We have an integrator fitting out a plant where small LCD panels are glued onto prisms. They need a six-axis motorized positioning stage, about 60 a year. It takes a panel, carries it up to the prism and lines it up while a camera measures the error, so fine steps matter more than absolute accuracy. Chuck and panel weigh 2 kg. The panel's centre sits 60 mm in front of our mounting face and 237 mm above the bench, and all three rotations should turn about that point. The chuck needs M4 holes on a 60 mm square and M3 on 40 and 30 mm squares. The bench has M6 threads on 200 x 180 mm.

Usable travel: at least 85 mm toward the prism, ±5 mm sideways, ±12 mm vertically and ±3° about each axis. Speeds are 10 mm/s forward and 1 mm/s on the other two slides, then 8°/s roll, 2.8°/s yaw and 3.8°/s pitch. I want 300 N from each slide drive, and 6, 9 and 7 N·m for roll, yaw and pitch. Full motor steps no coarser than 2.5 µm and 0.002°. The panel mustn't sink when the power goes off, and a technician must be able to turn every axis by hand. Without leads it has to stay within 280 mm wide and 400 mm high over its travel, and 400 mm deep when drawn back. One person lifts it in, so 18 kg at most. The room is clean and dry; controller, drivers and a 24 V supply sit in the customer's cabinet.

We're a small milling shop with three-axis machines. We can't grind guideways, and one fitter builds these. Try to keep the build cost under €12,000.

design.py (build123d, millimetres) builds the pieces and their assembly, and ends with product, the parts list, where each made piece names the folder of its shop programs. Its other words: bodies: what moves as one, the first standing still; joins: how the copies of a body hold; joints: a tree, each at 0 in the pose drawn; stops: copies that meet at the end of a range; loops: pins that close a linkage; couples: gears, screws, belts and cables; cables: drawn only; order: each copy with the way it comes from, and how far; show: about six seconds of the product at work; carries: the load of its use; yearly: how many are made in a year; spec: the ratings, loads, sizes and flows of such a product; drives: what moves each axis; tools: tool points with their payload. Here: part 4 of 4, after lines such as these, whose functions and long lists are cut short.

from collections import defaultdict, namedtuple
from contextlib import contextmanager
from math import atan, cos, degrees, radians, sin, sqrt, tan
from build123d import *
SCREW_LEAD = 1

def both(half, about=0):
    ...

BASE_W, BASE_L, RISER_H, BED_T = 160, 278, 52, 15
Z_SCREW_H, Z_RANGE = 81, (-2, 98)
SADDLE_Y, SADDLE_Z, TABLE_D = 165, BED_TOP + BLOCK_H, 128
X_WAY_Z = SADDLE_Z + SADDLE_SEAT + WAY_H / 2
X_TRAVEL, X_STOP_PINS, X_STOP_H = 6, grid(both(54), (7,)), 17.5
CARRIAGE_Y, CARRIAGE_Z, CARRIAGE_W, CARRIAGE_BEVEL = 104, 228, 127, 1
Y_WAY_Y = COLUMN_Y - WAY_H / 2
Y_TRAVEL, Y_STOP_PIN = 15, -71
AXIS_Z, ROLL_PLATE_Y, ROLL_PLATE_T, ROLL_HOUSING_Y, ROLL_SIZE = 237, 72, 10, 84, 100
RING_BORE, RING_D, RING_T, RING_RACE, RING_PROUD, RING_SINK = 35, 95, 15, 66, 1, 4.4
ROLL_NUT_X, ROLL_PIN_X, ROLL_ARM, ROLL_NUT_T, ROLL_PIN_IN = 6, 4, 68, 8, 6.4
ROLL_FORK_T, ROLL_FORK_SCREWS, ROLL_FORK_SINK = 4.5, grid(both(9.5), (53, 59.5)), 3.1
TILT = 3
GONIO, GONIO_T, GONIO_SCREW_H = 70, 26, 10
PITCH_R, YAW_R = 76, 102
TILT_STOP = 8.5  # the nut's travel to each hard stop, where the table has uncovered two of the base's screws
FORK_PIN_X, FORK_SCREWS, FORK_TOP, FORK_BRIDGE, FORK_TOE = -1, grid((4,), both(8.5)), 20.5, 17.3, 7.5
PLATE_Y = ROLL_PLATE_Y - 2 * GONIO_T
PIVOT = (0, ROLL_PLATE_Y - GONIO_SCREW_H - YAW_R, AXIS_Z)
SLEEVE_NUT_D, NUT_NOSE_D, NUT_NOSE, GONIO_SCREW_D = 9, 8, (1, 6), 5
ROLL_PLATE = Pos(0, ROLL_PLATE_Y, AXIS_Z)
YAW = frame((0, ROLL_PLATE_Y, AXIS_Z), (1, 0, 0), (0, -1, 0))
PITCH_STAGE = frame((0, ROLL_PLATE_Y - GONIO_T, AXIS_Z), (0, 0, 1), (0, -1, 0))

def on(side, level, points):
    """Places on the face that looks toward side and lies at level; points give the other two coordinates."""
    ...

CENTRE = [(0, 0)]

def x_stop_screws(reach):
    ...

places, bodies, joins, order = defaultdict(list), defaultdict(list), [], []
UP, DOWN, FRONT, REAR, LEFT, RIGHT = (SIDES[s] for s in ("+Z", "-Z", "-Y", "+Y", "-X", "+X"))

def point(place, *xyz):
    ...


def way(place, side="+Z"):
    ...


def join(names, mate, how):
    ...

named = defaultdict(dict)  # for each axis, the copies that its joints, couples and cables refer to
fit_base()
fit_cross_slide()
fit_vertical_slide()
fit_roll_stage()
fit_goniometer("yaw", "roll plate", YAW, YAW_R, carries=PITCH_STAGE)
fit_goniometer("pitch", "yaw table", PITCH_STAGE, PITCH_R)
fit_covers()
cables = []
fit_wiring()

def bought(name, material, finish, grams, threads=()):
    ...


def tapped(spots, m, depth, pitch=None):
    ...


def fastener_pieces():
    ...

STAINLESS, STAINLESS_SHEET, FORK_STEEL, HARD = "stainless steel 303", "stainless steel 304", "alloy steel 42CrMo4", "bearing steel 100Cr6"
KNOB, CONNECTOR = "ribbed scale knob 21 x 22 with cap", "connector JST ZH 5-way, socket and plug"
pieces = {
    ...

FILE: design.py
    "Sensor plug": bought(CONNECTOR, "PA6", "white plastic", 0.1),
    "Round plug": bought("round cable plug, 12 poles, keyed, 2 A", "PA6", "black plastic", 12),
    "Cable clamp": bought("nylon cable clamp 13", "PA6", "black plastic", 1),
    "Small cable clamp": bought("nylon cable clamp 11", "PA6", "black plastic", 0.8),
    "Long tie": bought("cable tie 2.6 x 100", "PA6", "black plastic", 0.3),
    "Short tie": bought("cable tie 2.6 x 80", "PA6", "black plastic", 0.2),
    **fastener_pieces(),
    "Dowel 3x8": bought("hardened dowel pin ISO 8734 3x8", HARD, "steel", 0.4),
    "Dowel 3x12": bought("hardened dowel pin ISO 8734 3x12", HARD, "steel", 0.7),
    "Stop pin": bought("headed pin ISO 2341 form A 6x20", STAINLESS, "stainless steel", 5.6),
    "Ring terminal": bought("crimp ring terminal M2, 0.25 mm2", "copper", "tin", 0.2),
}
pieces["Saddle"]["threads"] = tapped(x_stop_screws(BASE_W / 2), 4, 13)
pieces["Yoke"]["threads"] = tapped(on("+Z", NUT_NOSE[1], CENTRE), NUT_NOSE_D, NUT_NOSE[1] - NUT_NOSE[0])

# Axis: the link that it moves, type, a point on it, direction, range, rated and peak load (N or N m), speed.
# The slides range from stop to stop, the rotations as far as the controller lets them.
AXES = {
    "Z": ("saddle", "slide", (0, SADDLE_Y, Z_SCREW_H), FRONT, Z_RANGE, 300, 600, 10),
    "X": ("column", "slide", (0, SADDLE_Y, X_WAY_Z), RIGHT, both(X_TRAVEL), 300, 500, 1),
    "Y": ("carriage", "slide", (0, Y_WAY_Y, CARRIAGE_Z), UP, both(Y_TRAVEL), 300, 600, 1),
    "roll": ("roll plate", "hinge", (0, ROLL_HOUSING_Y + RING_T / 2, AXIS_Z), REAR, both(TILT), 6, 12, 8),
    "yaw": ("yaw table", "hinge", PIVOT, UP, both(TILT), 9, 18, 2.8),
    "pitch": ("pitch table", "hinge", PIVOT, RIGHT, both(TILT), 7, 14, 3.8),
}
# Tangent drives, 427, 641 and 478 to 1: where the nut's pin lies, the way its slot runs, and the arm
TANGENTS = {
    "roll": (point(ROLL_PLATE, ROLL_PIN_X, ROLL_PLATE_T - ROLL_FORK_T / 2, ROLL_ARM), UP, ROLL_ARM),
    "yaw": (point(YAW, FORK_PIN_X, 0, GONIO_SCREW_H), FRONT, YAW_R),
    "pitch": (point(PITCH_STAGE, FORK_PIN_X, 0, GONIO_SCREW_H), FRONT, PITCH_R),
}
joints, couples, loops, drives = [], [], [], []
for axis, (moves, kind, at, direction, limits, rated, peak, speed) in AXES.items():
    body, drive, feed, feed_way = named[axis]["stands_on"], named[axis]["drive"], axis, direction
    joints.append({"name": axis, "type": kind, "on": body, "moves": moves, "at": at, "axis": direction, "range": limits})
    joints.append({"name": f"{axis} screw", "type": "hinge", "on": body, "moves": f"{axis} rotor", "at": point(drive, 0, 0, 35), "axis": way(drive)})
    if axis in TANGENTS:
        pin, slot_way, arm = TANGENTS[axis]
        feed, feed_way = f"{axis} feed", way(drive)
        joints.append({"name": feed, "type": "slide", "on": body, "moves": f"{axis} nut", "at": pin, "axis": feed_way, "range": both(round(arm * tan(radians(TILT)) + 0.1, 1))})
        loops.append({"between": [moves, f"{axis} nut"], "type": "slot", "at": pin, "axis": direction, "along": slot_way})
    couples.append({"follows": f"{axis} screw", "drive": feed, "ratio": -360 / SCREW_LEAD * Vector(feed_way).dot(Vector(way(drive))), "between": named[axis]["screw"], "unit": True})
    drives.append({"joint": axis, "by": named[axis]["motor"], "rated": rated, "peak": peak, "speed": speed, "brake": False})
    join([named[axis]["motor"][1], named[axis]["screw"][0]], named[axis]["coupling"], "clamp")

product = {
    "name": "Six-axis motorized positioning stage",
    "yearly": 60,
    "pieces": pieces,
    "bodies": bodies,
    "joins": joins,
    "joints": joints,
    "couples": couples,
    "loops": loops,
    "drives": drives,
    "stops": [{"joint": "Z", "at": Z_RANGE[1], "between": ["Stop dog-1", "Stop screw-1"]},
              {"joint": "Z", "at": Z_RANGE[0], "between": ["Stop dog-1", "Stop screw-2"]},
              {"joint": "X", "at": -X_TRAVEL, "between": ["Stop pin-1", "Cap screw M4x20-3"]},
              {"joint": "X", "at": X_TRAVEL, "between": ["Stop pin-2", "Cap screw M4x20-4"]},
              *({"joint": "Y", "at": end, "between": ["Stop pin-3", "Column-1"]} for end in both(Y_TRAVEL)),
              *({"joint": axis, "at": end, "between": named[axis]["stop"]} for axis, arm in (("yaw", YAW_R), ("pitch", PITCH_R)) for end in both(round(degrees(atan(TILT_STOP / arm)), 2)))],
    "tools": [{"on": "Pitch table-1", "at": [0, PLATE_Y, AXIS_Z], "payload_kg": 2}],
    "carries": [{"on": ["Pitch table-1"], "newtons": 20}],
    # The controller, its supplies and their fuses stand in a cabinet; each axis has one keyed 12-pole plug, rated 2 A a pole.
    # 24 V, 9 A feeds six five-phase drivers, 0.75 A a phase each. 5 V, 0.5 A feeds the six sensor boards, 48 mA each.
    # Poles 1 to 5: the motor's phases, in a 5 mm lead of 5 x 0.2 mm2. Poles 6 to 10: 5 V, both limits, home and 0 V, in a 4.2 mm lead.
    # Pole 11 is the motor lead's screen; at yaw and pitch it ends in a green tail (13, 14) on the motor plate.
    # Leads in pairs, motor and then board: 1, 2 roll; 3, 4 yaw; 5, 6 pitch; 7, 8 Y; 9, 10 X; 11, 12 Z.
    # Limits trip at Z -1.5 and 97, X 5.5, Y 13.5 mm, roll 3.5, yaw 3.1 and pitch 4.2 degrees; a broken wire reads as a limit.
    # Z's lead crosses two cores: its middle interrupter is the front limit, and its rear one is home.
    # Yaw's and pitch's limits stay dark up to the hard stops, at 4.8 and 6.4 degrees.
    # There are no brakes, encoders or fans. The stop button cuts all six drivers. Y stays where it is without current: head and payload,
    # 59 N, turn its screw with 8 mN m, against 10 or more of drag in its preloaded nut, 2 in its bearings and 4 of the motor's detent.
    "cables": cables,
    "order": order,
    "show": [{"move": {"Z": 85}, "seconds": 1.5},
             {"move": {"X": 5, "Y": 13}, "seconds": 0.8},
             {"move": {"roll": 3, "yaw": -3, "pitch": 3}, "seconds": 0.8},
             {"move": {"X": -5, "Y": -12}, "seconds": 0.9},
             {"move": {"roll": -3, "yaw": 3, "pitch": -3}, "seconds": 1},
             {"move": dict.fromkeys(AXES, 0), "seconds": 1.5}],
    "spec": {"grams": 16000,
             "volts": 24,
             "mates": [["Pitch table-1", "holes 60"], ["Pitch table-1", "holes 40"], ["Pitch table-1", "holes 30"]]},
}
